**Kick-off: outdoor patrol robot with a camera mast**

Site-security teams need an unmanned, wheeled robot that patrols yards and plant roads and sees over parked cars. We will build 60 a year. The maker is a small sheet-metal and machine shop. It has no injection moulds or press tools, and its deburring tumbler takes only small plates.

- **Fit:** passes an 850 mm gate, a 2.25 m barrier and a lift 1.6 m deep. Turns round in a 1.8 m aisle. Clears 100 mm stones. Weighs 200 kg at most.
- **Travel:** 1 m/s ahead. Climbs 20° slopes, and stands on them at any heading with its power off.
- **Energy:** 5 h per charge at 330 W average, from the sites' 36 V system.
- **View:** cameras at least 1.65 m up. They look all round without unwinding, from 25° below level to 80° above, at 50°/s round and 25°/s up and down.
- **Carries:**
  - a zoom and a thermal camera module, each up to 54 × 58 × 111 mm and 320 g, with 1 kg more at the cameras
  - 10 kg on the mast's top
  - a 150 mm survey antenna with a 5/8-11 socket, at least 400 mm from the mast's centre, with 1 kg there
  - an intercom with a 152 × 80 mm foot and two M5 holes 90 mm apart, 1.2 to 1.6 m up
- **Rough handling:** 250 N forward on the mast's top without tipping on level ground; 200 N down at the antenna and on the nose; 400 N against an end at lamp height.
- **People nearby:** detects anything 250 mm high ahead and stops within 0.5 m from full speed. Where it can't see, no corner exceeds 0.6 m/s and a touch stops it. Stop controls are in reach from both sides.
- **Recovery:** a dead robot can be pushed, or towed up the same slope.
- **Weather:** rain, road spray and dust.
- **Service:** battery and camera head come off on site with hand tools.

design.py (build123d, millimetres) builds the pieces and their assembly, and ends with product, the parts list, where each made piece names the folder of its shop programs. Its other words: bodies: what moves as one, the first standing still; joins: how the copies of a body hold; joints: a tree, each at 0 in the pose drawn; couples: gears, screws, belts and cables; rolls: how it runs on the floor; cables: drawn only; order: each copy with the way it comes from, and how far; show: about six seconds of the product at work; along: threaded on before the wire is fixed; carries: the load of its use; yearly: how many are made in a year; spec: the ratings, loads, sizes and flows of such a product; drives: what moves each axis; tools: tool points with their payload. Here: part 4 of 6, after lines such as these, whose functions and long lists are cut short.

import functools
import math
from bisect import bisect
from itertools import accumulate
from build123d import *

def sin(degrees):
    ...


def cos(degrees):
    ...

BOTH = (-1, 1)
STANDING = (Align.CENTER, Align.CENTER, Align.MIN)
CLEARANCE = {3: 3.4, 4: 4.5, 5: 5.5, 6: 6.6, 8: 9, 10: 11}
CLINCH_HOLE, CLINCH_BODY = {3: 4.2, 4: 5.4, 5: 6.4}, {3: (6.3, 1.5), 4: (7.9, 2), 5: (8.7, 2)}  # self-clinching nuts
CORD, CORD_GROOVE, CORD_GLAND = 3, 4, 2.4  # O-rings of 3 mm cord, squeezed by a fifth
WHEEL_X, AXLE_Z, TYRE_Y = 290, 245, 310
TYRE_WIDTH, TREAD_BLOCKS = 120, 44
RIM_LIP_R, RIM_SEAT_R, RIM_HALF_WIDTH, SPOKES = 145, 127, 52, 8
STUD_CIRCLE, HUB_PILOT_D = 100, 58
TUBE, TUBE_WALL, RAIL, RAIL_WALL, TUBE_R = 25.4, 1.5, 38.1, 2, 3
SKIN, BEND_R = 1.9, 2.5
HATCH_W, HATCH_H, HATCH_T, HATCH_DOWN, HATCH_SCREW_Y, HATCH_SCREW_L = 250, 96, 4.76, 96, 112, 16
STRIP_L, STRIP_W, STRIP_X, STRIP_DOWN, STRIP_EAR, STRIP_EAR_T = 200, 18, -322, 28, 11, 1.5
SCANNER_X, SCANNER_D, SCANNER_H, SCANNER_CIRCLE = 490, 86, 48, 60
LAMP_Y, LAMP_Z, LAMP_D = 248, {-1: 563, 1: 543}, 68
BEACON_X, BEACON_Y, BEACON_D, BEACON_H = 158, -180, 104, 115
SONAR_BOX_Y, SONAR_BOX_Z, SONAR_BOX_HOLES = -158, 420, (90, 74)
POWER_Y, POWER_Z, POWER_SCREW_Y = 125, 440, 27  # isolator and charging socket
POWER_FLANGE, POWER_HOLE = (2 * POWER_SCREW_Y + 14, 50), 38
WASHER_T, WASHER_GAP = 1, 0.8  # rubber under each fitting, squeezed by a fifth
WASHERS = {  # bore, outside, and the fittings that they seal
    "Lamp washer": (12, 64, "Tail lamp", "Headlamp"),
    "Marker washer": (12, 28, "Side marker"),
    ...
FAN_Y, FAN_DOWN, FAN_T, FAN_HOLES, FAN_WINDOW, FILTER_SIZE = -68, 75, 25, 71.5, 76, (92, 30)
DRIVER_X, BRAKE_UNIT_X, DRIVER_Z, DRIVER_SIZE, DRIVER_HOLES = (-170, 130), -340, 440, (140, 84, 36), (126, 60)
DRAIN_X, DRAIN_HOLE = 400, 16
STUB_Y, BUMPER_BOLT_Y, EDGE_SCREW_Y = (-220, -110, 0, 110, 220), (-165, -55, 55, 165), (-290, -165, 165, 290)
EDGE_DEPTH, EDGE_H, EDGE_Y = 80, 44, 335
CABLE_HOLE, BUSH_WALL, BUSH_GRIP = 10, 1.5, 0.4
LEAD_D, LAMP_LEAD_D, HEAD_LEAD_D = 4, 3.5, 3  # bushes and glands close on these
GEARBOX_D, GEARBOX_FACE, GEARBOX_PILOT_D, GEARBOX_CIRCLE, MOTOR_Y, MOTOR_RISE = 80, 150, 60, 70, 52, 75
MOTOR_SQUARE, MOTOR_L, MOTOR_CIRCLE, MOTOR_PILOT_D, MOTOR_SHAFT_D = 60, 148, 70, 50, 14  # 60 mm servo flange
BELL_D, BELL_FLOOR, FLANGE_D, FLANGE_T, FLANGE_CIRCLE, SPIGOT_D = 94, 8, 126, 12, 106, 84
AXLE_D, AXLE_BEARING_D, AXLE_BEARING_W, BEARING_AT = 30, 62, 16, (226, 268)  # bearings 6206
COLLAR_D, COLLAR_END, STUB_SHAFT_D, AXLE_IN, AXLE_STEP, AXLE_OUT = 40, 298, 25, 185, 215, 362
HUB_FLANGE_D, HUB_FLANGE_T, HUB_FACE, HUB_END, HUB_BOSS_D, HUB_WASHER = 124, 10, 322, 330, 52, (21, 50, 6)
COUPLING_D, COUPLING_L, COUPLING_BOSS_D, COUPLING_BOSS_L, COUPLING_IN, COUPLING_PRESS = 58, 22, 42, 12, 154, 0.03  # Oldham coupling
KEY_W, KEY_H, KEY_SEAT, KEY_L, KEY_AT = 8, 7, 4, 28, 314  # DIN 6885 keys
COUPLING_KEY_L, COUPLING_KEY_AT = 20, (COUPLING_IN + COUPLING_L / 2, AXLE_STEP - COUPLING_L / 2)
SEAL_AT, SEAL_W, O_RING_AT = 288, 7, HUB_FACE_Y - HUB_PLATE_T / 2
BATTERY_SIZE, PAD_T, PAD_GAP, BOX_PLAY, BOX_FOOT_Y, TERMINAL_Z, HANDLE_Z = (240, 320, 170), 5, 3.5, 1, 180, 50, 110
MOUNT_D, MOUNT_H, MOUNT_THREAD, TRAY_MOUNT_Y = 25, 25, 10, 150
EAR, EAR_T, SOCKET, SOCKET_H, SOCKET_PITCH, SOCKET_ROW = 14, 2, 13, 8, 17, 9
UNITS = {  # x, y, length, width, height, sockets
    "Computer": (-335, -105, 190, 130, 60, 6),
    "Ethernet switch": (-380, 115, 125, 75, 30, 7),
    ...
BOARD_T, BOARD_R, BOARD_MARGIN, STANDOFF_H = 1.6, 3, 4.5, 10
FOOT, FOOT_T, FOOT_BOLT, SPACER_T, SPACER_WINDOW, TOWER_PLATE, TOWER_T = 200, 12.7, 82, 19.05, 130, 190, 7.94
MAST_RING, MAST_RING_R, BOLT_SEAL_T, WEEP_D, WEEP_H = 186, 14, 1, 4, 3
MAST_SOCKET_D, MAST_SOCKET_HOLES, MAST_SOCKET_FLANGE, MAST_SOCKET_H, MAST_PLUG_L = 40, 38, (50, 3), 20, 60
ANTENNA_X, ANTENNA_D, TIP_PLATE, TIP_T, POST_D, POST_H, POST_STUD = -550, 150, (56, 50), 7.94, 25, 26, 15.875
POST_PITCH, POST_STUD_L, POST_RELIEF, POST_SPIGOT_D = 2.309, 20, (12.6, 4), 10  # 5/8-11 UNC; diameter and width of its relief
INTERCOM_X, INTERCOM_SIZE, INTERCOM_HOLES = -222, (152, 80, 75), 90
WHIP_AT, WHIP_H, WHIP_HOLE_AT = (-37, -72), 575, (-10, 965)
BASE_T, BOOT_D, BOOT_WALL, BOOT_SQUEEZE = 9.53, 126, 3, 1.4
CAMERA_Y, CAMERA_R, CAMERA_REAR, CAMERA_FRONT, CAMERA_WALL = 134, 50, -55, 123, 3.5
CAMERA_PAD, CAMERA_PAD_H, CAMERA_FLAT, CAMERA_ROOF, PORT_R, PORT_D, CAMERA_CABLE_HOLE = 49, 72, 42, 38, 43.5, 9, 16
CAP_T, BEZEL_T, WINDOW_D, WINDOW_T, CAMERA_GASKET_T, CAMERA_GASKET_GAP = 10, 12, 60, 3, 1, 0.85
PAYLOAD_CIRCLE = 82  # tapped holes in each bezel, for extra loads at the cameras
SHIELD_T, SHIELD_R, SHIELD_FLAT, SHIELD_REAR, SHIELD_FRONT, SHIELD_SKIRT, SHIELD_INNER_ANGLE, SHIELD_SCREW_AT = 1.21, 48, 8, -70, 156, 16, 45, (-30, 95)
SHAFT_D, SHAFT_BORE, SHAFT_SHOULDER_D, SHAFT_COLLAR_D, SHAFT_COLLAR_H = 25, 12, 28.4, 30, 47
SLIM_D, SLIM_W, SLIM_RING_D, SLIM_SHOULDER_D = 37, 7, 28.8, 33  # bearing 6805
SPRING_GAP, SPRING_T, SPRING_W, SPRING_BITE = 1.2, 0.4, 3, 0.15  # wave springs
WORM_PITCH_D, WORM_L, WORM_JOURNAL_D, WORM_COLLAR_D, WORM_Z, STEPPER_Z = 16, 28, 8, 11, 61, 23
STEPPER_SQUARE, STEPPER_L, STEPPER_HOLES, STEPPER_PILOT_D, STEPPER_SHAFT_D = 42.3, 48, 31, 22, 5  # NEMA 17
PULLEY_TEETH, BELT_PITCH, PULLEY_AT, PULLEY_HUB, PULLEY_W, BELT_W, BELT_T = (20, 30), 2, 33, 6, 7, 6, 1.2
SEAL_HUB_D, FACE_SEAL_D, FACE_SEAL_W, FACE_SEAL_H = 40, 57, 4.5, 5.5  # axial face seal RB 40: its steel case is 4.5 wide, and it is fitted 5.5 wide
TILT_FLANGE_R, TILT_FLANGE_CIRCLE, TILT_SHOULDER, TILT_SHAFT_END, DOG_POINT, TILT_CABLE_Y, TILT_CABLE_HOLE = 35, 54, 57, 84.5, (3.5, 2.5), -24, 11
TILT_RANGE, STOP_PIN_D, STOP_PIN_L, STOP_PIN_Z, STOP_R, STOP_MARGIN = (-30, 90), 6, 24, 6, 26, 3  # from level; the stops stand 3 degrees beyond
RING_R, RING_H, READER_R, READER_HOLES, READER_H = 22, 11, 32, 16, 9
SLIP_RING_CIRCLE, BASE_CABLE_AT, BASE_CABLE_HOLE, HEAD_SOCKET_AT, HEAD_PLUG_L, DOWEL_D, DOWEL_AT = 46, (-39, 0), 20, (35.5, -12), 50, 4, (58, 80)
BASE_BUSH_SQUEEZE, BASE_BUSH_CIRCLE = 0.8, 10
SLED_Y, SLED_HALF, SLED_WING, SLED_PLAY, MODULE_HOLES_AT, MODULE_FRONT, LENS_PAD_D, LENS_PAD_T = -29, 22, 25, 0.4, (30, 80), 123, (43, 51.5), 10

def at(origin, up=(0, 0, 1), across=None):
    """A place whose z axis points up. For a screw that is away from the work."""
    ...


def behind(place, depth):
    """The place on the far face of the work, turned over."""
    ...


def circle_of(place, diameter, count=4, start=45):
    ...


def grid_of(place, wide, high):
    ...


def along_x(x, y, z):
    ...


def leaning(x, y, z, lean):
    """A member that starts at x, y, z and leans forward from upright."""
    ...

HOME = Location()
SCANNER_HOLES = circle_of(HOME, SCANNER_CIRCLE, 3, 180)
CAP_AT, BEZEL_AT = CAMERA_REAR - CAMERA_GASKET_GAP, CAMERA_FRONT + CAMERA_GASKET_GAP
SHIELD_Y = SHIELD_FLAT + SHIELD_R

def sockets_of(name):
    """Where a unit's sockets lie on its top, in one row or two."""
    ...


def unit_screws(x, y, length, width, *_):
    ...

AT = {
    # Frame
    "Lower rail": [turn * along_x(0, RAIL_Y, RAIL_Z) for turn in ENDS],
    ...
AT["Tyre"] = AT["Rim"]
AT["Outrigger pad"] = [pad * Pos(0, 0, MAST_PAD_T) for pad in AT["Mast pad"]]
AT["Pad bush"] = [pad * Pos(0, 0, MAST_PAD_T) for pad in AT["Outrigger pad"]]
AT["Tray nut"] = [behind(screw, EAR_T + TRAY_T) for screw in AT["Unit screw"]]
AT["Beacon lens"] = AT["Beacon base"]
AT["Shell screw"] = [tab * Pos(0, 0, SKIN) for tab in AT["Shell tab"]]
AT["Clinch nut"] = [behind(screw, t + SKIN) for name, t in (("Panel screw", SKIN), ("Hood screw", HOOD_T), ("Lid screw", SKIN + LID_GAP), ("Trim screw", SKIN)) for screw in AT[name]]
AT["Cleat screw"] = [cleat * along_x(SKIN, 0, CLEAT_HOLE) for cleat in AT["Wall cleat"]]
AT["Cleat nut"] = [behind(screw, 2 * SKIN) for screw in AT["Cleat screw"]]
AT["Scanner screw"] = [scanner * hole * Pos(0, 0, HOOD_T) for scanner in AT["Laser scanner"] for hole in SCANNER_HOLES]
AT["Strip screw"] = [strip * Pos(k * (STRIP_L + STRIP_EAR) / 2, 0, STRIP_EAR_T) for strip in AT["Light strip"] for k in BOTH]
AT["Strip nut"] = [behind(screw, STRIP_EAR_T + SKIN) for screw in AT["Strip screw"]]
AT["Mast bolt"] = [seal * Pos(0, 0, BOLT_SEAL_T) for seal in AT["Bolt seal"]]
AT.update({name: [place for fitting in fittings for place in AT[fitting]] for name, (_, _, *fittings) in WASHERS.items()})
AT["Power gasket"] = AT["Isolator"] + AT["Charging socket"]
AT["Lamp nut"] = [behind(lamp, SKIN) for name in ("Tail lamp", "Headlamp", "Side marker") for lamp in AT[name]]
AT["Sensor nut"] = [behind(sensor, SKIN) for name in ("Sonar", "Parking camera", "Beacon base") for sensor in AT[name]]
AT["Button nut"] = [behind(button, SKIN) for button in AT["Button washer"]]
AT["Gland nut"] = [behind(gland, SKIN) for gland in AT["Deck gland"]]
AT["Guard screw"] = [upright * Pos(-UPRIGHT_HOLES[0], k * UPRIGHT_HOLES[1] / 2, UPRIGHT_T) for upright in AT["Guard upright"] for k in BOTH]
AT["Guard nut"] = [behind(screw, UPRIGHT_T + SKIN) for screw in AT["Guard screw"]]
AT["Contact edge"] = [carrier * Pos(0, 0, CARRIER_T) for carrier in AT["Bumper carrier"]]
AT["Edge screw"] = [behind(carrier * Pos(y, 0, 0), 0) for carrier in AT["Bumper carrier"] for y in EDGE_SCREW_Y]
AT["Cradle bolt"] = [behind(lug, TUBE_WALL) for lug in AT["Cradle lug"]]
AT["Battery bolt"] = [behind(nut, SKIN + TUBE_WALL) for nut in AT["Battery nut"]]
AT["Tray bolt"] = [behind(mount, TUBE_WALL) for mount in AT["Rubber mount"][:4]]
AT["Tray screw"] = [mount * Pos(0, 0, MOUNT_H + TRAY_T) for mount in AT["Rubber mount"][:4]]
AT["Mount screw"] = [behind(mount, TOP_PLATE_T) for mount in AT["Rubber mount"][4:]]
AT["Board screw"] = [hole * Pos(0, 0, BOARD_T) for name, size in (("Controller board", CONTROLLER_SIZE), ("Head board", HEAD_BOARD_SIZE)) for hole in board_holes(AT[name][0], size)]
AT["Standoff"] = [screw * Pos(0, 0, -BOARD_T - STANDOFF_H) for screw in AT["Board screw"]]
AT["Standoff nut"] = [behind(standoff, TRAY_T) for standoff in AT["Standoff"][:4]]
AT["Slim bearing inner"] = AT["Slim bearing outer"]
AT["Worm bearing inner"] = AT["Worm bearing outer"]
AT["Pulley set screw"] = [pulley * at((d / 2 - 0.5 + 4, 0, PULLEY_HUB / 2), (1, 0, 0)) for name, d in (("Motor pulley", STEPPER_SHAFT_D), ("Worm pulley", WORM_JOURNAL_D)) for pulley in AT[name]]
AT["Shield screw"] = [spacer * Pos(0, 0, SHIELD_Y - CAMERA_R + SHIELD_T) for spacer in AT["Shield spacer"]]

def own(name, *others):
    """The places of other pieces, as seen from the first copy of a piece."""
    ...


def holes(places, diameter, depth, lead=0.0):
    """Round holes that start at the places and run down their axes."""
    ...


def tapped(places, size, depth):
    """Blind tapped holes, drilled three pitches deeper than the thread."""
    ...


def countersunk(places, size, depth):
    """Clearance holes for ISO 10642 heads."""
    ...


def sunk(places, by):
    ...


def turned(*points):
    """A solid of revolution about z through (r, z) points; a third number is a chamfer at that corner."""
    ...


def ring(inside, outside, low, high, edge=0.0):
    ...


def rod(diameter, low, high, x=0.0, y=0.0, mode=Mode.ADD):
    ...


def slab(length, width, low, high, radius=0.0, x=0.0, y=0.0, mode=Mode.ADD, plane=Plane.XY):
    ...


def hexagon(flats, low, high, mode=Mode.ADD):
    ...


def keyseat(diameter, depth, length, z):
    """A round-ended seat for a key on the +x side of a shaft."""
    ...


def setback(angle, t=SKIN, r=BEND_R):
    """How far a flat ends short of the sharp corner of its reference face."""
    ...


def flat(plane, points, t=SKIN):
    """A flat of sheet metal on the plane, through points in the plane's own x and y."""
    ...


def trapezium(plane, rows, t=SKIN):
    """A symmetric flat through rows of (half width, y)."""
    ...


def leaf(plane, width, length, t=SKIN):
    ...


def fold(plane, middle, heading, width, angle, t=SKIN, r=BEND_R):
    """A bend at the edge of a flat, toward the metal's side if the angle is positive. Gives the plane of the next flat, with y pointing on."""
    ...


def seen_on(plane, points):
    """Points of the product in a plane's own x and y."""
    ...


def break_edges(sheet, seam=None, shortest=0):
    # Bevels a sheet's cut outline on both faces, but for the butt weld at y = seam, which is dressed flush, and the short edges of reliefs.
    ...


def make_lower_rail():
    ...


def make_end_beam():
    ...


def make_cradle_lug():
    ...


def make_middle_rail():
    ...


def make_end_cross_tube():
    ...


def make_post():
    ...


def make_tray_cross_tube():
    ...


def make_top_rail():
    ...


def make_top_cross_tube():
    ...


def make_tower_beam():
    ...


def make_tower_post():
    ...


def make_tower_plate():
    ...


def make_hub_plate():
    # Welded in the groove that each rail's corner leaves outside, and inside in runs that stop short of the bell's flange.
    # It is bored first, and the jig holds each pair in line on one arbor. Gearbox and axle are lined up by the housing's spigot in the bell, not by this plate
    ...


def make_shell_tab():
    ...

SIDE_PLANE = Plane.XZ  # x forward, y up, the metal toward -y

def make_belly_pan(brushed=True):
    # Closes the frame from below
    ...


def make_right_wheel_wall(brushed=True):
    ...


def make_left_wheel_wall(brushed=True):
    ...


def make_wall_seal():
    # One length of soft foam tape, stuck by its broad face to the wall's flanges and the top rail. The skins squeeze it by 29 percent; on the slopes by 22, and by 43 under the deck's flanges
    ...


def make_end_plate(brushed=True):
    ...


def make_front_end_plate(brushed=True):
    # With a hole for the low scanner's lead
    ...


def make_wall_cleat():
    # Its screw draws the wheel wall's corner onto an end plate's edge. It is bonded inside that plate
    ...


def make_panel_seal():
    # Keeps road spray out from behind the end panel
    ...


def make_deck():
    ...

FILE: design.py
def camera_room():
    """The bore of the camera extrusion: round, with a flat on each side and on top, four screw bosses, and a slotted rail on each lower boss for the sled."""
    with BuildSketch() as room:
        Circle(CAMERA_R - CAMERA_WALL)
        with Locations((0, CAMERA_ROOF - CAMERA_R)):
            Rectangle(2 * CAMERA_FLAT, 2 * CAMERA_R, mode=Mode.INTERSECT)
        with PolarLocations(PORT_R, 4, 45):
            Circle(PORT_D / 2, mode=Mode.SUBTRACT)
        fillet(room.vertices().filter_by(lambda v: abs(abs(v.X) - abs(v.Y)) < PORT_D), 1.5)
        lip, boss = SLED_HALF + 1, PORT_R * cos(45)
        with Locations(*[(side * (lip + boss) / 2, SLED_Y - SKIN / 2) for side in BOTH]):
            Rectangle(boss - lip, 7, mode=Mode.SUBTRACT)
        with Locations((0, SLED_Y - SKIN)):
            Rectangle(2 * (SLED_WING + SLED_PLAY), SKIN + SLED_PLAY, align=(Align.CENTER, Align.MIN))
    return room.sketch

def camera_section(inward):
    with BuildSketch() as section:
        Circle(CAMERA_R)
        with Locations((inward * CAMERA_PAD / 2, 0)):
            RectangleRounded(CAMERA_PAD, CAMERA_PAD_H, 12)
        with Locations((inward * (CAMERA_PAD + 5), 0)):
            Rectangle(10, CAMERA_R, mode=Mode.SUBTRACT)
        add(camera_room(), mode=Mode.SUBTRACT)
    return section.sketch


def camera_tube(name, inward):
    extrude(Pos(0, 0, CAMERA_REAR) * camera_section(inward), CAMERA_FRONT - CAMERA_REAR)
    pad = at((inward * CAMERA_PAD, 0, 0), (inward, 0, 0), (0, 0, 1))
    holes([pad], CAMERA_CABLE_HOLE, 10, 1)
    holes(circle_of(pad, TILT_FLANGE_CIRCLE), 5, 10, 1)
    tapped([at((0, CAMERA_R, z), (0, 1, 0)) for z in SHIELD_SCREW_AT], 4, 8)
    tapped(circle_of(Pos(0, 0, CAMERA_FRONT), 2 * PORT_R) + circle_of(behind(HOME, -CAMERA_REAR), 2 * PORT_R), 4, 11)


def make_right_camera_tube():
    with BuildPart() as tube:
        camera_tube("Right camera tube", 1)
    return tube.part


def make_left_camera_tube():
    with BuildPart() as tube:
        camera_tube("Left camera tube", -1)
    return tube.part


def make_camera_gasket():
    # Under each cap and bezel
    with BuildPart() as gasket:
        with BuildSketch():
            Circle(CAMERA_R - 0.5)
            Circle(CAMERA_FLAT + 2, mode=Mode.SUBTRACT)
            with PolarLocations(PORT_R, 4, 45):
                Circle(PORT_D / 2)
                Circle(CLEARANCE[4] / 2, mode=Mode.SUBTRACT)
        extrude(amount=CAMERA_GASKET_T)
    return gasket.part


def make_rear_cap():
    with BuildPart() as cap:
        turned((0, 0), (CAMERA_R, 0, 0.4), (CAMERA_R, CAP_T, 1.5), (0, CAP_T))
        countersunk(circle_of(Pos(0, 0, CAP_T), 2 * PORT_R), 4, CAP_T + 1)
        tapped(sunk(own("Rear cap", "Sled screw")[:2], SKIN), 3, 5)
    return cap.part


def make_bezel():
    # Front cap with a seat for the window, and four blind tapped holes for an extra load
    seat, r = BEZEL_T - 2 * WINDOW_T, WINDOW_D / 2
    with BuildPart() as bezel:
        turned((r - 4, 0, 0.4), (CAMERA_R, 0, 0.4), (CAMERA_R, BEZEL_T, 1.5), (r + 0.1, BEZEL_T, 2.5), (r + 0.1, seat), (r - 4, seat))
        countersunk(circle_of(Pos(0, 0, BEZEL_T), 2 * PORT_R), 4, BEZEL_T + 1)
        tapped(circle_of(Pos(0, 0, BEZEL_T), PAYLOAD_CIRCLE, start=0), 4, 8)
    return bezel.part


def make_sled():
    # Slides into the tube's rails with its camera module, and lies on them all along; the rear cap holds it lengthwise
    bed = Plane((0, SLED_Y - SKIN, 0), x_dir=(1, 0, 0), z_dir=(0, 1, 0))
    start, nose = CAP_AT + setback(90), MODULE_HOLES_AT[1] + 25
    with BuildPart() as sled:
        trapezium(bed, [(SLED_HALF, -nose), (SLED_WING, 6 - nose), (SLED_WING, -start - 14), (SLED_HALF, -start - 8), (SLED_HALF, -start)])
        leaf(fold(bed, (0, -start), 90, 2 * SLED_HALF, 90), 2 * SLED_HALF, 28)
        holes(own("Sled", "Sled screw", "Module screw"), CLEARANCE[3], 3, 1)
    return sled.part


def make_lens_pad():
    # Squeezed by 30 percent between window and lens, it steadies the module's nose and keeps reflections out
    with BuildPart() as pad:
        ring(*LENS_PAD_D, 0, LENS_PAD_T)
    return pad.part


def sunshield(name, inward):
    top = Plane((0, SHIELD_Y + SHIELD_T, 0), x_dir=(1, 0, 0), z_dir=(0, -1, 0))
    length, middle = SHIELD_FRONT - SHIELD_REAR, (SHIELD_FRONT + SHIELD_REAR) / 2
    slab(2 * SHIELD_FLAT, length, 0, SHIELD_T, y=middle, plane=top)
    leaf(fold(top, (inward * SHIELD_FLAT, middle), 90 - 90 * inward, length, SHIELD_INNER_ANGLE, SHIELD_T, SHIELD_R), length, 3, SHIELD_T)
    skirt = fold(top, (-inward * SHIELD_FLAT, middle), 90 + 90 * inward, length, 90, SHIELD_T, SHIELD_R)
    x, low = -inward * (SHIELD_Y + SHIELD_T), SHIELD_FLAT - SHIELD_SKIRT
    flat(skirt, seen_on(skirt, [(x, SHIELD_FLAT, SHIELD_REAR), (x, SHIELD_FLAT, SHIELD_FRONT), (x, low, SHIELD_FRONT - 22), (x, low, SHIELD_REAR)]), SHIELD_T)
    holes(own(name, "Shield screw"), CLEARANCE[4], 3, 1)


def make_right_sunshield(brushed=True):
    with BuildPart() as shield:
        sunshield("Right sunshield", 1)
        if brushed:
            break_edges(shield.part)
    return shield.part


def make_left_sunshield(brushed=True):
    with BuildPart() as shield:
        sunshield("Left sunshield", -1)
        if brushed:
            break_edges(shield.part)
    return shield.part


# ---------------------------------------------------------------- Standard parts

CAP_HEAD = {3: 5.5, 4: 7, 5: 8.5, 6: 10, 8: 13, 10: 16}
BUTTON_HEAD = {4: 7.6, 5: 9.5, 6: 10.5, 8: 14}
KEY_FLATS = {3: 2.5, 4: 3, 5: 4, 6: 5, 8: 6, 10: 8}
NUT = {"ISO7040 M6": (6, 10, 5.2, 7), "ISO10511 M20x1.5": (20, 30, 18, 24), "ISO4035 M12x1.5": (12, 18, 6), "ISO4035 M16x1.5": (16, 24, 8), "ISO4035 M20x1.5": (20, 30, 10)}
STANDARD = {
    "Pan screw": "TAPPING 4.2x13", "Wall screw": "TAPPING 4.2x13", "End plate screw": "TAPPING 4.2x13", "Stay screw": "TAPPING 4.2x13", "Earth screw": "TAPPING 4.2x13",
    "Cleat screw": "ISO7380 M4x8", "Cleat nut": "CLINCH M4", "Test plug": "ISO4026 M5x5",
    "Shell screw": "ISO7380 M6x10", "Panel screw": "ISO7380 M5x8", "Hatch screw": f"ISO7380 M5x{HATCH_SCREW_L}", "Hood screw": "ISO7380 M5x10", "Clinch nut": "CLINCH M5",
    "Lid screw": "ISO7380 M5x8", "Trim screw": "ISO7380 M5x8", "Strip screw": "ISO7380 M4x8", "Strip nut": "CLINCH M4", "Mast screw": "ISO7380 M5x8", "Socket screw": "ISO4762 M4x10",
    "Scanner screw": "ISO7380 M4x10", "Sonar controller screw": "ISO7380 M4x8", "Power screw": "ISO7380 M4x8", "Driver screw": "ISO7380 M4x8", "Fan screw": "ISO4762 M4x35",
    "Guard screw": "ISO7380 M6x16", "Guard nut": "ISO7040 M6", "Bumper bolt": "ISO4762 M8x10", "Edge screw": "ISO4762 M6x12",
    "Lamp nut": "ISO4035 M12x1.5", "Sensor nut": "ISO4035 M20x1.5", "Gland nut": "ISO4035 M16x1.5",
    "Gearbox screw": "ISO4762 M6x16", "Motor screw": "ISO4762 M5x16", "Housing bolt": "ISO4762 M10x30", "Bell screw": "ISO4762 M6x16",
    "Hub nut": "ISO10511 M20x1.5", "Wheel stud": "ISO4762 M10x35", "Wheel nut": "DIN1587 M10",
    "Cradle bolt": "ISO4762 M8x10", "Standoff nut": "CLINCH M3",
    "Battery bolt": "ISO4762 M6x12", "Battery nut": "ISO7040 M6", "Tray bolt": "ISO4762 M6x10", "Tray screw": "ISO4762 M6x10", "Unit screw": "ISO4762 M4x8", "Tray nut": "CLINCH M4", "Board screw": "ISO4762 M3x6",
    "Mast bolt": "ISO7380 M8x45", "Outrigger screw": "ISO4762 M6x16", "Intercom screw": "ISO4762 M5x10", "Mount screw": "ISO4762 M6x14", "Head bolt": "ISO4762 M6x25",
    "Head dowel": "ISO2338 4x12", "Slip ring screw": "ISO4762 M3x10", "Slip ring set screw": "ISO4026 M4x6", "Spindle washer": "ISO7089 M20", "Spindle nut": "ISO4035 M20x1.5",
    "Pedestal screw": "ISO7380 M5x16", "Carrier dowel": "ISO2338 4x12", "Jack screw": "ISO4026 M3x5", "Stop dowel": "ISO2338 6x20", "Stop pin": f"ISO2338 {STOP_PIN_D}x{STOP_PIN_L}", "Seat screw": "ISO10642 M4x16",
    "Encoder screw": "ISO4762 M3x10", "Plate screw": "ISO4762 M4x16", "Stepper screw": "ISO4762 M3x12", "Pulley set screw": "ISO4026 M3x4",
    "Cheek screw": "ISO4762 M5x20", "Cover screw": "ISO4762 M4x16", "Flange screw": "ISO10642 M5x16",
    "Cap screw": "ISO10642 M4x20", "Sled screw": "ISO4762 M3x6", "Module screw": "ISO4762 M3x6", "Shield screw": "ISO7380 M4x14",
}


@functools.cache
def make_standard(code):
    """A screw, nut, washer or pin, to the sizes of its standard."""
    kind, size = code.split()
    d, length = (*map(float, size.lstrip("M").split("x")), 0)[:2]
    shank = [(d / 2, 0), (d / 2, -length, min(0.12 * d, 0.6)), (0, -length)]
    with BuildPart() as part:
        if code in NUT:
            d, flats, high, *collar = NUT[code]
            hexagon(flats, 0, high)
            if collar:
                rod(0.94 * flats, high, *collar)
            Hole(d / 2)
        elif kind == "ISO4762":
            turned((0, d), (CAP_HEAD[d] / 2, d, d / 10), (CAP_HEAD[d] / 2, 0), *shank)
            hexagon(KEY_FLATS[d], 0.45 * d, d, Mode.SUBTRACT)
        elif kind == "ISO7380":
            r = BUTTON_HEAD[d] / 2
            turned((0, 0.55 * d), (0.45 * r, 0.55 * d), (0.72 * r, 0.4 * d), (0.9 * r, 0.22 * d), (r, 0.08 * d), (r, 0), *shank)
            hexagon(0.62 * d, 0.2 * d, d, Mode.SUBTRACT)
        elif kind == "ISO10642":
            turned((0, 0), (1.12 * d, 0), (d / 2, -0.62 * d), *shank[1:])
            hexagon(0.62 * d, -0.44 * d, 0, Mode.SUBTRACT)
        elif kind == "TAPPING":
            turned((0, 3.5), (2.6, 3.5), (4, 2), (4, 0), (d / 2, 0), (d / 2, 3.4 - length), (0.4, -length), (0, -length))
            for long, wide in ((4, 1), (1, 4)):
                slab(long, wide, 1.8, 4, mode=Mode.SUBTRACT)
        elif kind == "ISO4026":
            turned((0, 0), *shank)
            hexagon(d / 2, -d / 2, 0, Mode.SUBTRACT)
        elif kind == "DIN1587":
            hexagon(16, 0, 8)
            rod(15.2, 8, 12.4)
            with Locations((0, 0, 12.4)):
                Sphere(7.6, 0, 90, align=STANDING)
            rod(d, 0, 12, mode=Mode.SUBTRACT)
        elif kind == "CLINCH":
            ring(d, CLINCH_HOLE[d], -0.9, 0)
            ring(d, CLINCH_BODY[d][0], 0, CLINCH_BODY[d][1])
        elif kind == "ISO7089":
            ring(21, 37, 0, 3)
        else:
            turned((0, 0), (d / 2, 0, 0.4), (d / 2, length, 0.4), (0, length))
    return part.part


def make_inner_ring(bore, outside, width):
    with BuildPart() as inner:
        turned((bore / 2, 0, 0.3), (outside / 2, 0), (outside / 2, width), (bore / 2, width, 0.3))
    return inner.part


def make_outer_ring(inside, outside, width):
    """The outer ring with its balls and seals, which lie a little below its faces."""
    r, lip, land = outside / 2, inside / 2 + 0.1, 0.2 * inside / 2 + 0.8 * outside / 2 - 0.5
    with BuildPart() as outer:
        turned((lip, 0.2), (land, 0.2), (land, 0), (r, 0, 0.3), (r, width, 0.3), (land, width), (land, width - 0.2), (lip, width - 0.2))
    return outer.part


def make_key(length, height):
    with BuildPart() as key:
        with BuildSketch():
            SlotOverall(length, KEY_W)
        extrude(amount=height)
    return key.part


def make_circlip():
    with BuildPart() as clip:
        ring(54, 65, 0, 2)
        slab(20, 9, 0, 2, x=30, mode=Mode.SUBTRACT)
    return clip.part


def make_lip_seal():
    with BuildPart() as seal:
        turned((COLLAR_D / 2, 1), (22, 1), (23, 5), (29, 5), (29, 0), (AXLE_BEARING_D / 2, 0, 0.5), (AXLE_BEARING_D / 2, SEAL_W), (21, SEAL_W), (COLLAR_D / 2, 3))
    return seal.part


def make_housing_o_ring():
    with BuildPart() as seal:
        Torus(SPIGOT_D / 2 - 0.8, 1)
    return seal.part


def make_o_ring(groove_d):
    with BuildPart() as seal:
        Torus((groove_d + CORD_GLAND) / 2, CORD / 2)
    return seal.part


def make_mast_o_ring():
    with BuildSketch() as track:
        RectangleRounded(MAST_RING, MAST_RING, MAST_RING_R)
    path = track.wires()[0]
    with BuildPart() as seal:
        with BuildSketch(Plane(path @ 0, z_dir=path % 0)):
            Circle(CORD / 2)
        sweep(path=path)
    return seal.part


def make_plain_washer(bore, outside, thickness):
    with BuildPart() as washer:
        ring(bore, outside, 0, thickness)
    return washer.part


def make_wave_spring():
    """Three waves, as fitted in a bearing's seat; it is 2.7 mm high when free."""
    swing = (SPRING_GAP - SPRING_T) / 2 + SPRING_BITE
    with BuildPart() as wave:
        for angle in range(0, 121, 15):
            with BuildSketch(Plane.XZ.rotated((0, 0, angle))), Locations(((SLIM_D - SPRING_W) / 2 - 0.2, SPRING_GAP / 2 + swing * cos(3 * angle))):
                Rectangle(SPRING_W, SPRING_T)
        loft()
    with BuildPart() as spring:
        with PolarLocations(0, 3):
            add(wave.part)
    return spring.part


def make_flange_set_screw():
    point_d, point_l = DOG_POINT
    with BuildPart() as screw:
        turned((0, 0), (2.5, 0), (2.5, point_l - 25), (point_d / 2, point_l - 25), (point_d / 2, -25, 0.3), (0, -25))
        hexagon(2.5, -3, 0, Mode.SUBTRACT)
    return screw.part


def make_lock_nut():
    with BuildPart() as nut:
        turned((AXLE_D / 2, 0), (19, 0), (22.5, 1.5), (22.5, 7), (AXLE_D / 2, 7))
        with PolarLocations(22.5, 4):
            Box(4, 5, 20, mode=Mode.SUBTRACT)
    return nut.part


def make_face_seal():
    # As fitted, with its lip laid back on the face
    bore, r = SEAL_HUB_D / 2 - 0.1, FACE_SEAL_D / 2
    with BuildPart() as seal:
        turned((bore, 0), (r, 0), (r, -FACE_SEAL_W), (r - 0.6, -FACE_SEAL_W), (r - 0.6, -0.8), (23, -0.8), (23, -3.4), (r - 1.5, 0.7 - FACE_SEAL_H), (r - 2, -FACE_SEAL_H), (bore, 1.3 - FACE_SEAL_H))
    return seal.part


def make_rubber_mount():
    with BuildPart() as mount:
        r, deep = MOUNT_D / 2, MOUNT_THREAD
        turned((0, deep), (3, deep), (3, 0), (r, 0), (r, 3), (r - 2, MOUNT_H / 2), (r, MOUNT_H - 3), (r, MOUNT_H), (3, MOUNT_H), (3, MOUNT_H - deep), (0, MOUNT_H - deep))
    return mount.part


def make_standoff():
    with BuildPart() as standoff:
        hexagon(5.5, 0, STANDOFF_H)
        rod(3, -5, 0)
        rod(3, STANDOFF_H - 6, STANDOFF_H, mode=Mode.SUBTRACT)
    return standoff.part


def make_shield_spacer():
    with BuildPart() as spacer:
        ring(4.3, 9, 0, SHIELD_Y - CAMERA_R)
    return spacer.part


def make_grommet():
    bore, r = LAMP_LEAD_D / 2, CABLE_HOLE / 2
    with BuildPart() as grommet:
        turned((bore, 6), (bore + 1, 6), (r, 2), (r + 3, 2, 0.8), (r + 3, 0), (r, 0), (r, -SKIN), (r + 0.8, -SKIN), (r, -SKIN - 2.5), (bore, -SKIN - 2.5))
    return grommet.part


def make_drain_valve():
    r = DRAIN_HOLE / 2
    with BuildPart() as valve:
        turned((0, 8), (3, 9), (r - 1, 2), (r + 3, 2, 0.8), (r + 3, 0), (r, 0), (r, -SKIN), (r + 1.5, -SKIN), (r + 0.5, -SKIN - 1), (r - 2.5, -SKIN - 1), (r - 2.5, 2), (0, 7))
    return valve.part


def make_bush(hole, bore, length, flange=0):
    with BuildPart() as bush:
        ring(bore, hole + BUSH_GRIP, -length, 0, 0.4)
        if flange:
            ring(bore, flange, 0, BUSH_WALL, 0.4)
    return bush.part


BASE_BUSH_WAYS, GLAND_WAYS = circle_of(HOME, BASE_BUSH_CIRCLE, 5, 180), circle_of(HOME, 4.6, 3, 90)


def make_base_bush():
    # Seals the pedestal from the mast, and closes on the slip ring's five leads
    r, flange = BASE_CABLE_HOLE / 2 + BASE_BUSH_SQUEEZE, BASE_CABLE_HOLE / 2 + 2
    with BuildPart() as bush:
        turned((0, -BASE_T), (r, -BASE_T, 1), (r, 0), (flange, 0), (flange, BUSH_WALL, 0.4), (0, BUSH_WALL))
        with Locations(*BASE_BUSH_WAYS):
            Hole(HEAD_LEAD_D / 2)
    return bush.part


def make_deck_gland():
    with BuildPart() as gland:
        rod(16, -11, WASHER_GAP)
        hexagon(20, WASHER_GAP, 3.5)
        turned((0, 3.5), (10, 3.5), (10, 18, 2.5), (0, 18))
        with Locations(*GLAND_WAYS):
            Hole(LAMP_LEAD_D / 2)
    return gland.part


def make_boom_plug():
    with BuildPart() as plug:
        slab(RAIL, RAIL, 0, 4, TUBE_R)
        slab(RAIL - 2 * RAIL_WALL, RAIL - 2 * RAIL_WALL, -11, 0, TUBE_R - RAIL_WALL)
        slab(RAIL - 9, RAIL - 9, -11, 0, 2, mode=Mode.SUBTRACT)
        turned((0, 4), (7, 4), (7, 10, 1), (4, 10), (3.5, 14), (0, 14))
        Hole(LEAD_D / 2)
    return plug.part


def make_button_nut():
    with BuildPart() as nut:
        hexagon(28, 0, 6)
        Hole(11)
    return nut.part


def make_hatch_knob():
    with BuildPart() as knob:
        rod(5, -HATCH_SCREW_L, 0)
        turned((0, 0), (12, 0), (12, 5, 2), (0, 5))
        slab(7, 36, 2, 17, 3)
    return knob.part


# ---------------------------------------------------------------- Bought units


def make_tyre():
    # Zigzag block tread
    half, bead = TYRE_WIDTH / 2, RIM_HALF_WIDTH - 5
    outside = [(RIM_LIP_R + 1, bead), (153, half - 6), (185, half), (215, half - 3), (233, half - 12), (242, 30)]
    inside = [(RIM_SEAT_R, bead - 11), (150, bead - 3), (185, half - 9), (213, half - 14), (229, 27)]
    with BuildPart() as tyre:
        with BuildSketch(Plane.XZ):
            with BuildLine():
                for side, crown in ((outside, AXLE_Z), (inside, AXLE_Z - 12)):
                    Spline(*side, (crown, 0), *[(r, -z) for r, z in side[::-1]])
                for k in BOTH:
                    Polyline(*[(r, k * z) for r, z in (outside[0], (RIM_SEAT_R, bead), inside[0])])
            make_face()
            with Locations(*[(r, k * z) for r, z in ((AXLE_Z, 11), (AXLE_Z - 4, 33)) for k in BOTH]):
                Rectangle(10, 4, mode=Mode.SUBTRACT)
        revolve(axis=Axis.Z)
        grooves = []
        for k, outline in ((-0.5, [(237, 34), (229, 45), (213, 54), (205, 62), (250, 62), (250, 34)]), (0.5, [(237, -34), (229, -45), (213, -54), (205, -62), (250, -62), (250, -34)]), (0, [(237.5, -32), (241, -11), (241, 11), (237.5, 32), (250, 32), (250, -32)])):
            with BuildSketch(Plane.XZ, mode=Mode.PRIVATE) as notch:
                Polygon(*outline, align=None)
            cutter = extrude(notch.sketch, 2.5, both=True, mode=Mode.PRIVATE)
            grooves += [Rot(0, 0, 360 * (block + k) / TREAD_BLOCKS) * cutter for block in range(TREAD_BLOCKS)]
        add(grooves, mode=Mode.SUBTRACT)
    return tyre.part


def make_rim():
    w, face = RIM_HALF_WIDTH, HUB_FACE - TYRE_Y
    with BuildPart() as spoke:
        for r, low, high, wide in ((44, face + 2, face + 20, 8), (80, face + 6, face + 27, 11), (121, face + 8, face + 27, 24)):
            with BuildSketch(Plane.YZ.offset(r)):
                with Locations((0, (low + high) / 2)):
                    RectangleRounded(wide, high - low, 2.5)
        loft(ruled=True)
    with BuildPart() as rim:
        turned((RIM_LIP_R, w, 1.5), (RIM_LIP_R, w - 5), (RIM_SEAT_R, w - 5), (RIM_SEAT_R, 14), (117, 6), (117, -16), (RIM_SEAT_R, -28), (RIM_SEAT_R, 5 - w), (RIM_LIP_R, 5 - w), (RIM_LIP_R, -w, 1.5),
               (122, -w, 3), (122, -30), (112, -18), (112, 8), (119, 18), (119, w - 12), (126, w - 8), (128, w - 3), (134, w - 3), (136, w))
        turned((HUB_PILOT_D / 2, face), (63, face), (63, face + 15, 2), (36, face + 15), (33, face + 40), (27, face + 46), (0, face + 49), (0, face + 45), (24, face + 41), (HUB_PILOT_D / 2, face + 14))
        with PolarLocations(0, SPOKES):
            add(spoke.part)
        with Locations(Rot(0, 0, 180 / SPOKES) * leaning(119, 0, 15, -40)):  # the valve
            Cylinder(4, 28, align=STANDING)
        holes(own("Rim", "Wheel nut")[:4], CLEARANCE[10], 16)
        holes(own("Rim", "Wheel nut")[:4], 24, 0, 14)
    return rim.part


def make_gearbox_case():
    r = GEARBOX_D / 2
    neck = Plane((0, 0, MOTOR_Y), x_dir=(0, 1, 0), z_dir=(1, 0, 0))
    with BuildPart() as case:
        slab(GEARBOX_D, GEARBOX_D, MOTOR_Y - r, MOTOR_Y + r, 12)
        turned((0, MOTOR_Y + r), (r - 0.5, MOTOR_Y + r), (r - 0.5, GEARBOX_FACE), (GEARBOX_PILOT_D / 2 - 0.02, GEARBOX_FACE), (GEARBOX_PILOT_D / 2 - 0.02, GEARBOX_FACE + 3, 0.5), (0, GEARBOX_FACE + 3))
        slab(MOTOR_SQUARE + 2, MOTOR_SQUARE + 2, r, MOTOR_RISE, 6, plane=neck)
        rod(STUB_SHAFT_D + 0.1, MOTOR_Y - 12, GEARBOX_FACE + 3, mode=Mode.SUBTRACT)
        top = Location(neck.offset(MOTOR_RISE))
        holes([top], MOTOR_PILOT_D + 0.05, 3.5)
        holes([top], 30.1, 36.03)
        holes([top], 20.1, MOTOR_RISE - 12)
        holes(circle_of(top, MOTOR_CIRCLE), 5, 12)
        holes(circle_of(Pos(0, 0, GEARBOX_FACE), GEARBOX_CIRCLE), 6, 12)
    return case.part


def make_gearbox_output():
    with BuildPart() as shaft:
        turned((0, MOTOR_Y - 12), (STUB_SHAFT_D / 2, MOTOR_Y - 12), (STUB_SHAFT_D / 2, AXLE_IN - 1, 1), (0, AXLE_IN - 1))
        rod(30, COUPLING_IN - 0.8, COUPLING_IN)
        keyseat(STUB_SHAFT_D, KEY_SEAT, COUPLING_KEY_L, COUPLING_KEY_AT[0])
    return shaft.part


def make_gearbox_input():
    with BuildPart() as hub:
        turned((MOTOR_SHAFT_D / 2, 4, 0.5), (15, 4), (15, 36), (10, 36), (10, MOTOR_RISE - 13.5), (0, MOTOR_RISE - 13.5), (0, 30), (MOTOR_SHAFT_D / 2, 30))
        slab(9.4, 5, 4, 30, x=4.7, mode=Mode.SUBTRACT)
    return hub.part


MOTOR_PLUGS = [(MOTOR_SQUARE / 2 + 16, 0, z) for z in (-84, -128, -106)]  # power, encoder, brake


def make_motor_case():
    with BuildPart() as case:
        slab(MOTOR_SQUARE, MOTOR_SQUARE, -MOTOR_L + 30, 0, 4)
        slab(MOTOR_SQUARE - 4, MOTOR_SQUARE - 4, -MOTOR_L, -MOTOR_L + 30, 12)
        rod(MOTOR_PILOT_D, 0, 3)
        holes(sunk(circle_of(HOME, MOTOR_CIRCLE), 7), 15, MOTOR_L)
        holes(circle_of(HOME, MOTOR_CIRCLE), CLEARANCE[5], 8)
        rod(MOTOR_SHAFT_D + 0.1, -15, 3, mode=Mode.SUBTRACT)
        rod(32.4, -60.05, -14.95, mode=Mode.SUBTRACT)
        for x, _, z in MOTOR_PLUGS:
            slab(18, 20, z - 8, z + 8, 2, x=x - 9)
    return case.part


def make_motor_rotor():
    with BuildPart() as rotor:
        turned((0, -60), (16, -60), (16, -15), (MOTOR_SHAFT_D / 2, -15), (MOTOR_SHAFT_D / 2, 30, 0.5), (0, 30))
        slab(9, 5, 8, 28, x=4.5)
    return rotor.part


def make_stepper_case():
    with BuildPart() as case:
        slab(STEPPER_SQUARE, STEPPER_SQUARE, -STEPPER_L, 0)
        chamfer(case.edges().filter_by(Axis.Z), 4)
        rod(STEPPER_PILOT_D, 0, 2)
        slab(6, 16, -STEPPER_L, 9 - STEPPER_L, x=-STEPPER_SQUARE / 2 - 3)
        rod(STEPPER_SHAFT_D + 0.1, -10, 2, mode=Mode.SUBTRACT)
        rod(22.4, -28.05, -9.95, mode=Mode.SUBTRACT)
        holes(grid_of(HOME, STEPPER_HOLES, STEPPER_HOLES), 3, 5)
    return case.part


def make_stepper_rotor():
    with BuildPart() as rotor:
        turned((0, -28), (11, -28), (11, -10), (STEPPER_SHAFT_D / 2, -10), (STEPPER_SHAFT_D / 2, 24), (0, 24))
        slab(1, STEPPER_SHAFT_D, 6, 24, x=STEPPER_SHAFT_D / 2, mode=Mode.SUBTRACT)
    return rotor.part


def pulley_radius(teeth):
    return teeth * BELT_PITCH / math.tau - 0.25


def make_pulley(teeth, bore):
    r, top = pulley_radius(teeth), PULLEY_HUB + PULLEY_W
    with BuildPart() as pulley:
        turned((bore / 2, 0), (r + 2, 0), (r + 2, PULLEY_HUB), (r, PULLEY_HUB), (r, top), (r + 2, top), (r + 2, top + 1), (bore / 2, top + 1))
        holes(circle_of(Pos(0, 0, top), 2 * r - 0.3, teeth), 1.1, PULLEY_W)
        holes([along_x(r + 2, 0, PULLEY_HUB / 2)], 3, r + 1, 1)
    return pulley.part


def make_belt():
    small, large = map(pulley_radius, PULLEY_TEETH)
    span = WORM_Z - STEPPER_Z
    lean = math.degrees(math.asin((large - small) / span))
    with BuildPart() as belt:
        for more, mode in ((BELT_T, Mode.ADD), (0, Mode.SUBTRACT)):
            with BuildSketch():
                Circle(small + more)
                with Locations((0, -span)):
                    Circle(large + more)
                Polygon(*[(k * (r + more) * cos(lean), y + (r + more) * sin(lean)) for k, r, y in ((1, small, 0), (-1, small, 0), (-1, large, -span), (1, large, -span))], align=None)
            extrude(amount=BELT_W, mode=mode)
    return belt.part


def make_encoder_ring():
    bore = (SHAFT_D + 0.05) / 2
    with BuildPart() as disc:
        turned((bore, 0, 0.3), (SHAFT_SHOULDER_D / 2, 0), (SHAFT_SHOULDER_D / 2, -1.5), (RING_R, -1.5), (RING_R, -READER_H), (15.5, -READER_H), (15.5, -RING_H), (bore, -RING_H, 0.3))
    return disc.part


def make_encoder_head():
    with BuildPart() as reader:
        slab(26, 20, -READER_H, 0, 2, y=-READER_R + 2)
        rod(2 * RING_R + 1.2, -READER_H, 0, mode=Mode.SUBTRACT)
        seats = own("Encoder head", "Encoder screw")[:2]
        holes(seats, CLEARANCE[3], 6)
        holes(seats, 6.2, 0, 5)
    return reader.part


SLIP_RING_L, SLIP_ROTOR_L = 34, 22


def make_slip_ring_stator():
    with BuildPart() as stator:
        turned((0, -SLIP_RING_L), (11, -SLIP_RING_L, 1), (11, -2.5), (27, -2.5), (27, 0), (6.05, 0), (6.05, -12), (0, -12))
        holes(own("Slip ring stator", "Slip ring screw"), CLEARANCE[3], 3, 1)
    return stator.part


def make_slip_ring_rotor():
    with BuildPart() as rotor:
        turned((0, -12), (SHAFT_BORE / 2 - 0.02, -12), (SHAFT_BORE / 2 - 0.02, SLIP_ROTOR_L, 0.5), (0, SLIP_ROTOR_L))
    return rotor.part


def make_head_socket():
    # With the mast's plug in it
    with BuildPart() as socket:
        turned((0, -BASE_T), (8, -BASE_T), (8, 0), (10, 0), (10, 3), (9, 3), (9, HEAD_PLUG_L - 12), (7, HEAD_PLUG_L), (0, HEAD_PLUG_L))
    return socket.part


def make_mast_socket():
    # With the chassis's plug in it. Its wire face stands well above the weep hole
    flange, t = MAST_SOCKET_FLANGE
    with BuildPart() as socket:
        slab(flange, flange, 0, t, 5)
        turned((0, -FOOT_T - MAST_SOCKET_H), (MAST_SOCKET_D / 2 - 0.2, -FOOT_T - MAST_SOCKET_H, 1), (MAST_SOCKET_D / 2 - 0.2, 20), (23, 20, 1), (23, 42, 1), (20, 42), (20, MAST_PLUG_L, 1), (0, MAST_PLUG_L))
        holes(own("Mast socket", "Socket screw"), CLEARANCE[4], t + 1)
    return socket.part


def make_desiccant():
    with BuildPart() as pack:
        slab(36, 30, 0, 10, 4)
    return pack.part


ZOOM_REAR, THERMAL_REAR, MODULE_PLUG = 18, 22, 6


def make_camera_module(rear, shoulder_at, lens_d):
    with BuildPart() as module:
        slab(2 * SLED_HALF, -2 * SLED_Y, rear, shoulder_at, 3)
        turned((0, shoulder_at), (lens_d / 2, shoulder_at), (lens_d / 2, MODULE_FRONT), (lens_d / 2 - 4, MODULE_FRONT), (lens_d / 2 - 5, MODULE_FRONT - 3), (0, MODULE_FRONT - 1))
        slab(16, 8, rear - MODULE_PLUG, rear)
        holes([at((0, SLED_Y, z), (0, -1, 0)) for z in MODULE_HOLES_AT], 3, 6)
    return module.part


def make_window():
    with BuildPart() as window:
        turned((0, 0), (WINDOW_D / 2, 0, 0.3), (WINDOW_D / 2, WINDOW_T, 0.3), (0, WINDOW_T))
    return window.part


TERMINALS, TERMINAL_H = ((45, 22), (-45, 18), (-15, 14), (15, 22)), 16  # y and diameter of plus, charger, CAN, minus


def make_battery():
    # Its touch-proof sockets lie low on the front, where they are unplugged from below; a handle at each end
    length, width, high = BATTERY_SIZE
    with BuildPart() as battery:
        slab(length + 48, 130, HANDLE_Z, HANDLE_Z + 14, 10)
        slab(length + 30, 106, HANDLE_Z, HANDLE_Z + 14, 4, mode=Mode.SUBTRACT)
        slab(length, width, 0, high, 8)
        chamfer(battery.edges().group_by(Axis.Z)[-1], 2)
        for y, diameter in TERMINALS:
            with Locations(along_x(length / 2, y, TERMINAL_Z)):
                Cylinder(diameter / 2, TERMINAL_H, align=STANDING)
    return battery.part


def make_unit(name):
    """A cased unit with two mounting ears and keyed sockets on top."""
    _, _, length, width, high, _ = UNITS[name]
    with BuildPart() as unit:
        slab(length + 2 * EAR, width, 0, EAR_T, 3)
        slab(length, width, EAR_T, high, 4)
        for x, y in sockets_of(name):
            slab(SOCKET, SOCKET + 3, high, high + SOCKET_H, 1, x, y)
        if name.startswith(("Computer", "Converter")):
            with Locations(*[(0, k * y, high) for y in range(14, width // 2 - 4, 7) for k in BOTH]):
                Box(length, 4, 16, mode=Mode.SUBTRACT)
        holes([AT[name][0].inverse() * screw for screw in unit_screws(*UNITS[name])], CLEARANCE[4], 3)
    return unit.part


PLUG_ROW, SECOND_ROW = (-55, -33, -11, 11, 33, 55), 22
WALL_PLUGS = {
    "Servo driver": [*[(x, 0) for x in PLUG_ROW], (PLUG_ROW[4], -SECOND_ROW)],  # supply, motor, encoder, CAN in, CAN out, safe torque off; brake output
    "Brake chopper": [(0, 0)],
    "Brake release": [*[(x, 0) for x in PLUG_ROW], *[(x, -SECOND_ROW) for x in PLUG_ROW[1:5]]],  # four brakes, safety relay, key; the four drivers' brake outputs
}


def make_wall_unit(name):
    """A unit on a cooling plate, which is screwed to a wheel wall."""
    long, wide, high = DRIVER_SIZE
    with BuildPart() as unit:
        slab(long, wide, 0, 8, 3)
        slab(long - 4, wide - 4, 8, high - 8, 3)
        for x, y in WALL_PLUGS[name]:
            slab(18, 14, high - 8, high, 1, x, y)
        holes(grid_of(behind(HOME, 0), *DRIVER_HOLES), 4, 7.5)
    return unit.part

def make_fan():
    # It blows out of the face that has the struts
    with BuildPart() as fan:
        slab(80, 80, 0, FAN_T, 4)
        Hole(FAN_WINDOW / 2)
        rod(32, 0, 23)
        slab(78, 4, 0, 2.5)
        slab(4, 78, 0, 2.5)
        with PolarLocations(25, 7), Locations((0, 0, 13)):
            Box(22, 20, 1.2, rotation=(40, 0, 0))
        holes(grid_of(behind(HOME, 0), FAN_HOLES, FAN_HOLES), CLEARANCE[4], FAN_T)
    return fan.part


def make_fan_filter():
    # A rain hood, open only downward, over a slotted guard with its mat
    size, high = FILTER_SIZE
    with BuildPart() as hood:
        slab(size, size, 0, high, 5)
        fillet(hood.edges().group_by(Axis.Z)[-1], 3)
        slab(size - 8, size, 10, high - 2, 2, y=-4, mode=Mode.SUBTRACT)
        with GridLocations(0, 8, 1, 8):
            Box(60, 5, 10, align=STANDING, mode=Mode.SUBTRACT)
        holes(grid_of(behind(HOME, 0), FAN_HOLES, FAN_HOLES), 4, 9)
    return hood.part


LAMP_STEM, BEACON_STEM, LENS_THREAD_D, LENS_THREAD = 10, 16, 96, (24, 34)


def make_washer(name):
    return make_plain_washer(*WASHERS[name][:2], WASHER_T)


def make_lamp():
    r = LAMP_D / 2
    with BuildPart() as lamp:
        turned((0, -LAMP_STEM), (6, -LAMP_STEM), (6, WASHER_GAP), (r, WASHER_GAP), (r, 6), (r - 3, 7), (r - 5, 11), (r - 12, 14), (12, 16), (11, 15), (0, 16))
    return lamp.part


def make_side_marker():
    with BuildPart() as marker:
        for z, long, wide in ((WASHER_GAP, 30, 16), (7, 28, 14), (13, 18, 8)):
            with BuildSketch(Plane.XY.offset(z)):
                Ellipse(long, wide)
        loft()
        rod(12, -LAMP_STEM, WASHER_GAP)
    return marker.part


SENSOR_L, STOP_L = 22, 42


def make_sonar():
    with BuildPart() as sonar:
        turned((0, -SENSOR_L), (10, -SENSOR_L), (10, WASHER_GAP), (15, WASHER_GAP), (15, 3.5, 1.5), (9, 3.5), (9, 2.7), (8, 2.7), (8, 3.5), (0, 3.5))
    return sonar.part


def make_parking_camera():
    with BuildPart() as camera:
        turned((0, -SENSOR_L), (10, -SENSOR_L), (10, WASHER_GAP), (17, WASHER_GAP), (16, 7, 2), (8, 7), (7, 5), (0, 7))
    return camera.part


def make_beacon_base():
    r, (low, high) = BEACON_D / 2, LENS_THREAD
    with BuildPart() as base:
        turned((0, -BEACON_STEM), (10, -BEACON_STEM), (10, WASHER_GAP), (r, WASHER_GAP), (r, low, 1), (LENS_THREAD_D / 2, low), (LENS_THREAD_D / 2, high, 1), (16, high), (16, 85), (0, 85))
    return base.part


def make_beacon_lens():
    r, inside, low = BEACON_D / 2, LENS_THREAD_D / 2, LENS_THREAD[0]
    with BuildPart() as lens:
        turned((inside, low), (r - 1, low), (r - 1, 30), (r + 1, 30), (r + 1, 36), (r, 37), (r, BEACON_H, 4), (0, BEACON_H), (0, BEACON_H - 3), (inside, BEACON_H - 3))
    return lens.part


def deck_switch():
    """Contact block, 22 mm neck and bezel."""
    turned((0, -STOP_L), (10, -STOP_L), (10, -14), (11, -14), (11, WASHER_GAP), (14.5, WASHER_GAP), (14.5, 8), (9, 9), (0, 9))


def make_stop_button():
    with BuildPart() as button:
        deck_switch()
        turned((0, 9), (9, 9), (9, 15), (18, 16), (18, 21), (12, 25), (0, 26))
    return button.part


def make_reset_button():
    # On the deck's left side
    with BuildPart() as button:
        deck_switch()
        rod(17, 9, 11)
    return button.part


def make_release_key():
    with BuildPart() as switch:
        deck_switch()
        rod(16, 9, 14)
        slab(2, 9, 9, 14, mode=Mode.SUBTRACT)
    return switch.part


def make_light_strip():
    with BuildPart() as strip:
        slab(STRIP_L, STRIP_W, 0, 4, 2)
        slab(STRIP_L + 2 * STRIP_EAR, 10, 0, STRIP_EAR_T, 4)
        holes(own("Light strip", "Strip screw")[:2], CLEARANCE[4], 3)
    return strip.part


SONAR_BOX_H, POWER_BOX_H, POWER_STUD_X = 26, 40, 14


def make_sonar_controller():
    with BuildPart() as box:
        slab(SONAR_BOX_HOLES[0] + 12, SONAR_BOX_HOLES[1] + 12, 0, SONAR_BOX_H - 6, 5)
        slab(84, 14, SONAR_BOX_H - 6, SONAR_BOX_H, 1)
        holes(grid_of(behind(HOME, 0), *SONAR_BOX_HOLES), 4, 8)
    return box.part


def power_fitting():
    slab(*POWER_FLANGE, WASHER_GAP, POWER_BOX_H - 10, 6)
    for k in BOTH:
        rod(14, POWER_BOX_H - 10, POWER_BOX_H, x=k * POWER_STUD_X)
    holes([behind(Pos(k * POWER_SCREW_Y, 0, 0), 0) for k in BOTH], 4, 8)


def make_isolator():
    with BuildPart() as switch:
        power_fitting()
        rod(36, -8, WASHER_GAP)
        slab(8, 34, -22, -8, 3)
    return switch.part


def make_charging_socket():
    with BuildPart() as socket:
        power_fitting()
        turned((0, WASHER_GAP), (18, WASHER_GAP), (18, -14, 2), (0, -14))
    return socket.part


def make_laser_scanner():
    r = SCANNER_D / 2
    with BuildPart() as scanner:
        turned((0, 0), (r, 0, 1), (r, -22), (r - 3, -22), (r - 7, -SCANNER_H + 5), (r - 5, -SCANNER_H + 5), (r - 5, -SCANNER_H, 2), (0, -SCANNER_H))
        slab(14, 16, -20, -4, 2, x=-r - 3)
        holes(SCANNER_HOLES, 4, 10)
    return scanner.part


def make_contact_edge():
    h = EDGE_H / 2
    with BuildPart() as edge:
        with BuildSketch(Plane.YZ):
            with BuildLine():
                Line((-h, 0), (h, 0))
                Spline((h, 0), (h - 1, EDGE_DEPTH / 2), (h - 8, EDGE_DEPTH - 8), (0, EDGE_DEPTH), (8 - h, EDGE_DEPTH - 8), (1 - h, EDGE_DEPTH / 2), (-h, 0))
            make_face()
        extrude(amount=EDGE_Y, both=True)
        holes([behind(Pos(y, 0, 0), 0) for y in EDGE_SCREW_Y], 6, 10)
    return edge.part


ANTENNA_PLUG = (-28, 28, 12)


def make_satellite_antenna():
    r = ANTENNA_D / 2
    with BuildPart() as antenna:
        turned((0, POST_STUD_L + 2), (POST_STUD / 2, POST_STUD_L + 2), (POST_STUD / 2, 0), (19, 0), (30, 12), (42, 24), (r - 6, 32), (r, 33), (r, 41, 2), (r - 12, 47), (40, 54), (0, 58))
        rod(15, ANTENNA_PLUG[2], 32, *ANTENNA_PLUG[:2])
    return antenna.part


def make_whip_antenna():
    with BuildPart() as whip:
        turned((0, -11), (4, -11), (4, 0), (12, 0), (12, 14), (5, 26), (4, 70), (3, 74), (3, WHIP_H - 24), (6, WHIP_H - 20), (6, WHIP_H, 3), (0, WHIP_H))
    return whip.part


def make_intercom():
    long, wide, high = INTERCOM_SIZE
    with BuildPart() as box:
        with BuildSketch(SIDE_PLANE):
            Polygon((-long / 2, 0), (long / 2, 0), (long / 2, high), (32 - long / 2, high), align=None)
        extrude(amount=wide / 2, both=True)
        fillet([edge for edge in box.edges() if edge.center().Z > 1], 9)
        holes(own("Intercom", "Intercom screw"), 5, RAIL_WALL + 9)
    return box.part


def placed(name, piece):
    return [place * piece for place in AT[name]]


def fasteners(name):
    return placed(name, make_standard(STANDARD[name]))


if __name__ == "__main__":
    assembly = Compound(children=[
        *placed("Lower rail", make_lower_rail()),  # Lower rail
        *placed("End beam", make_end_beam()),  # End beam
        *placed("Cradle lug", make_cradle_lug()),  # Cradle lug
        *placed("Hub plate", make_hub_plate()),  # Hub plate
        *placed("Middle rail", make_middle_rail()),  # Middle rail
        *placed("End cross tube", make_end_cross_tube()),  # End cross tube
        *placed("Post", make_post()),  # Post
        *placed("Tray cross tube", make_tray_cross_tube()),  # Tray cross tube
        *placed("Top rail", make_top_rail()),  # Top rail
        *placed("Top cross tube", make_top_cross_tube()),  # Top cross tube
        *placed("Tower beam", make_tower_beam()),  # Tower beam
        *placed("Tower post", make_tower_post()),  # Tower post
        *placed("Tower plate", make_tower_plate()),  # Tower plate
        *placed("Shell tab", make_shell_tab()),  # Shell tab
        *placed("Belly pan", make_belly_pan()),  # Belly pan
        *fasteners("Pan screw"),  # Pan screw
        *placed("Drain valve", make_drain_valve()),  # Drain valve
        *placed("Right wheel wall", make_right_wheel_wall()),  # Right wheel wall
        *placed("Left wheel wall", make_left_wheel_wall()),  # Left wheel wall
        *fasteners("Wall screw"),  # Wall screw
        *placed("Grommet", make_grommet()),  # Grommet
        *placed("Wall seal", make_wall_seal()),  # Wall seal
        *placed("End plate", make_end_plate()),  # End plate
        *placed("Front end plate", make_front_end_plate()),  # Front end plate
        *placed("Plate grommet", make_grommet()),  # Plate grommet
        *placed("Wall cleat", make_wall_cleat()),  # Wall cleat
        *fasteners("Cleat nut"),  # Cleat nut
        *fasteners("Cleat screw"),  # Cleat screw
        *fasteners("End plate screw"),  # End plate screw
        *placed("Panel seal", make_panel_seal()),  # Panel seal
        *placed("Deck", make_deck()),  # Deck
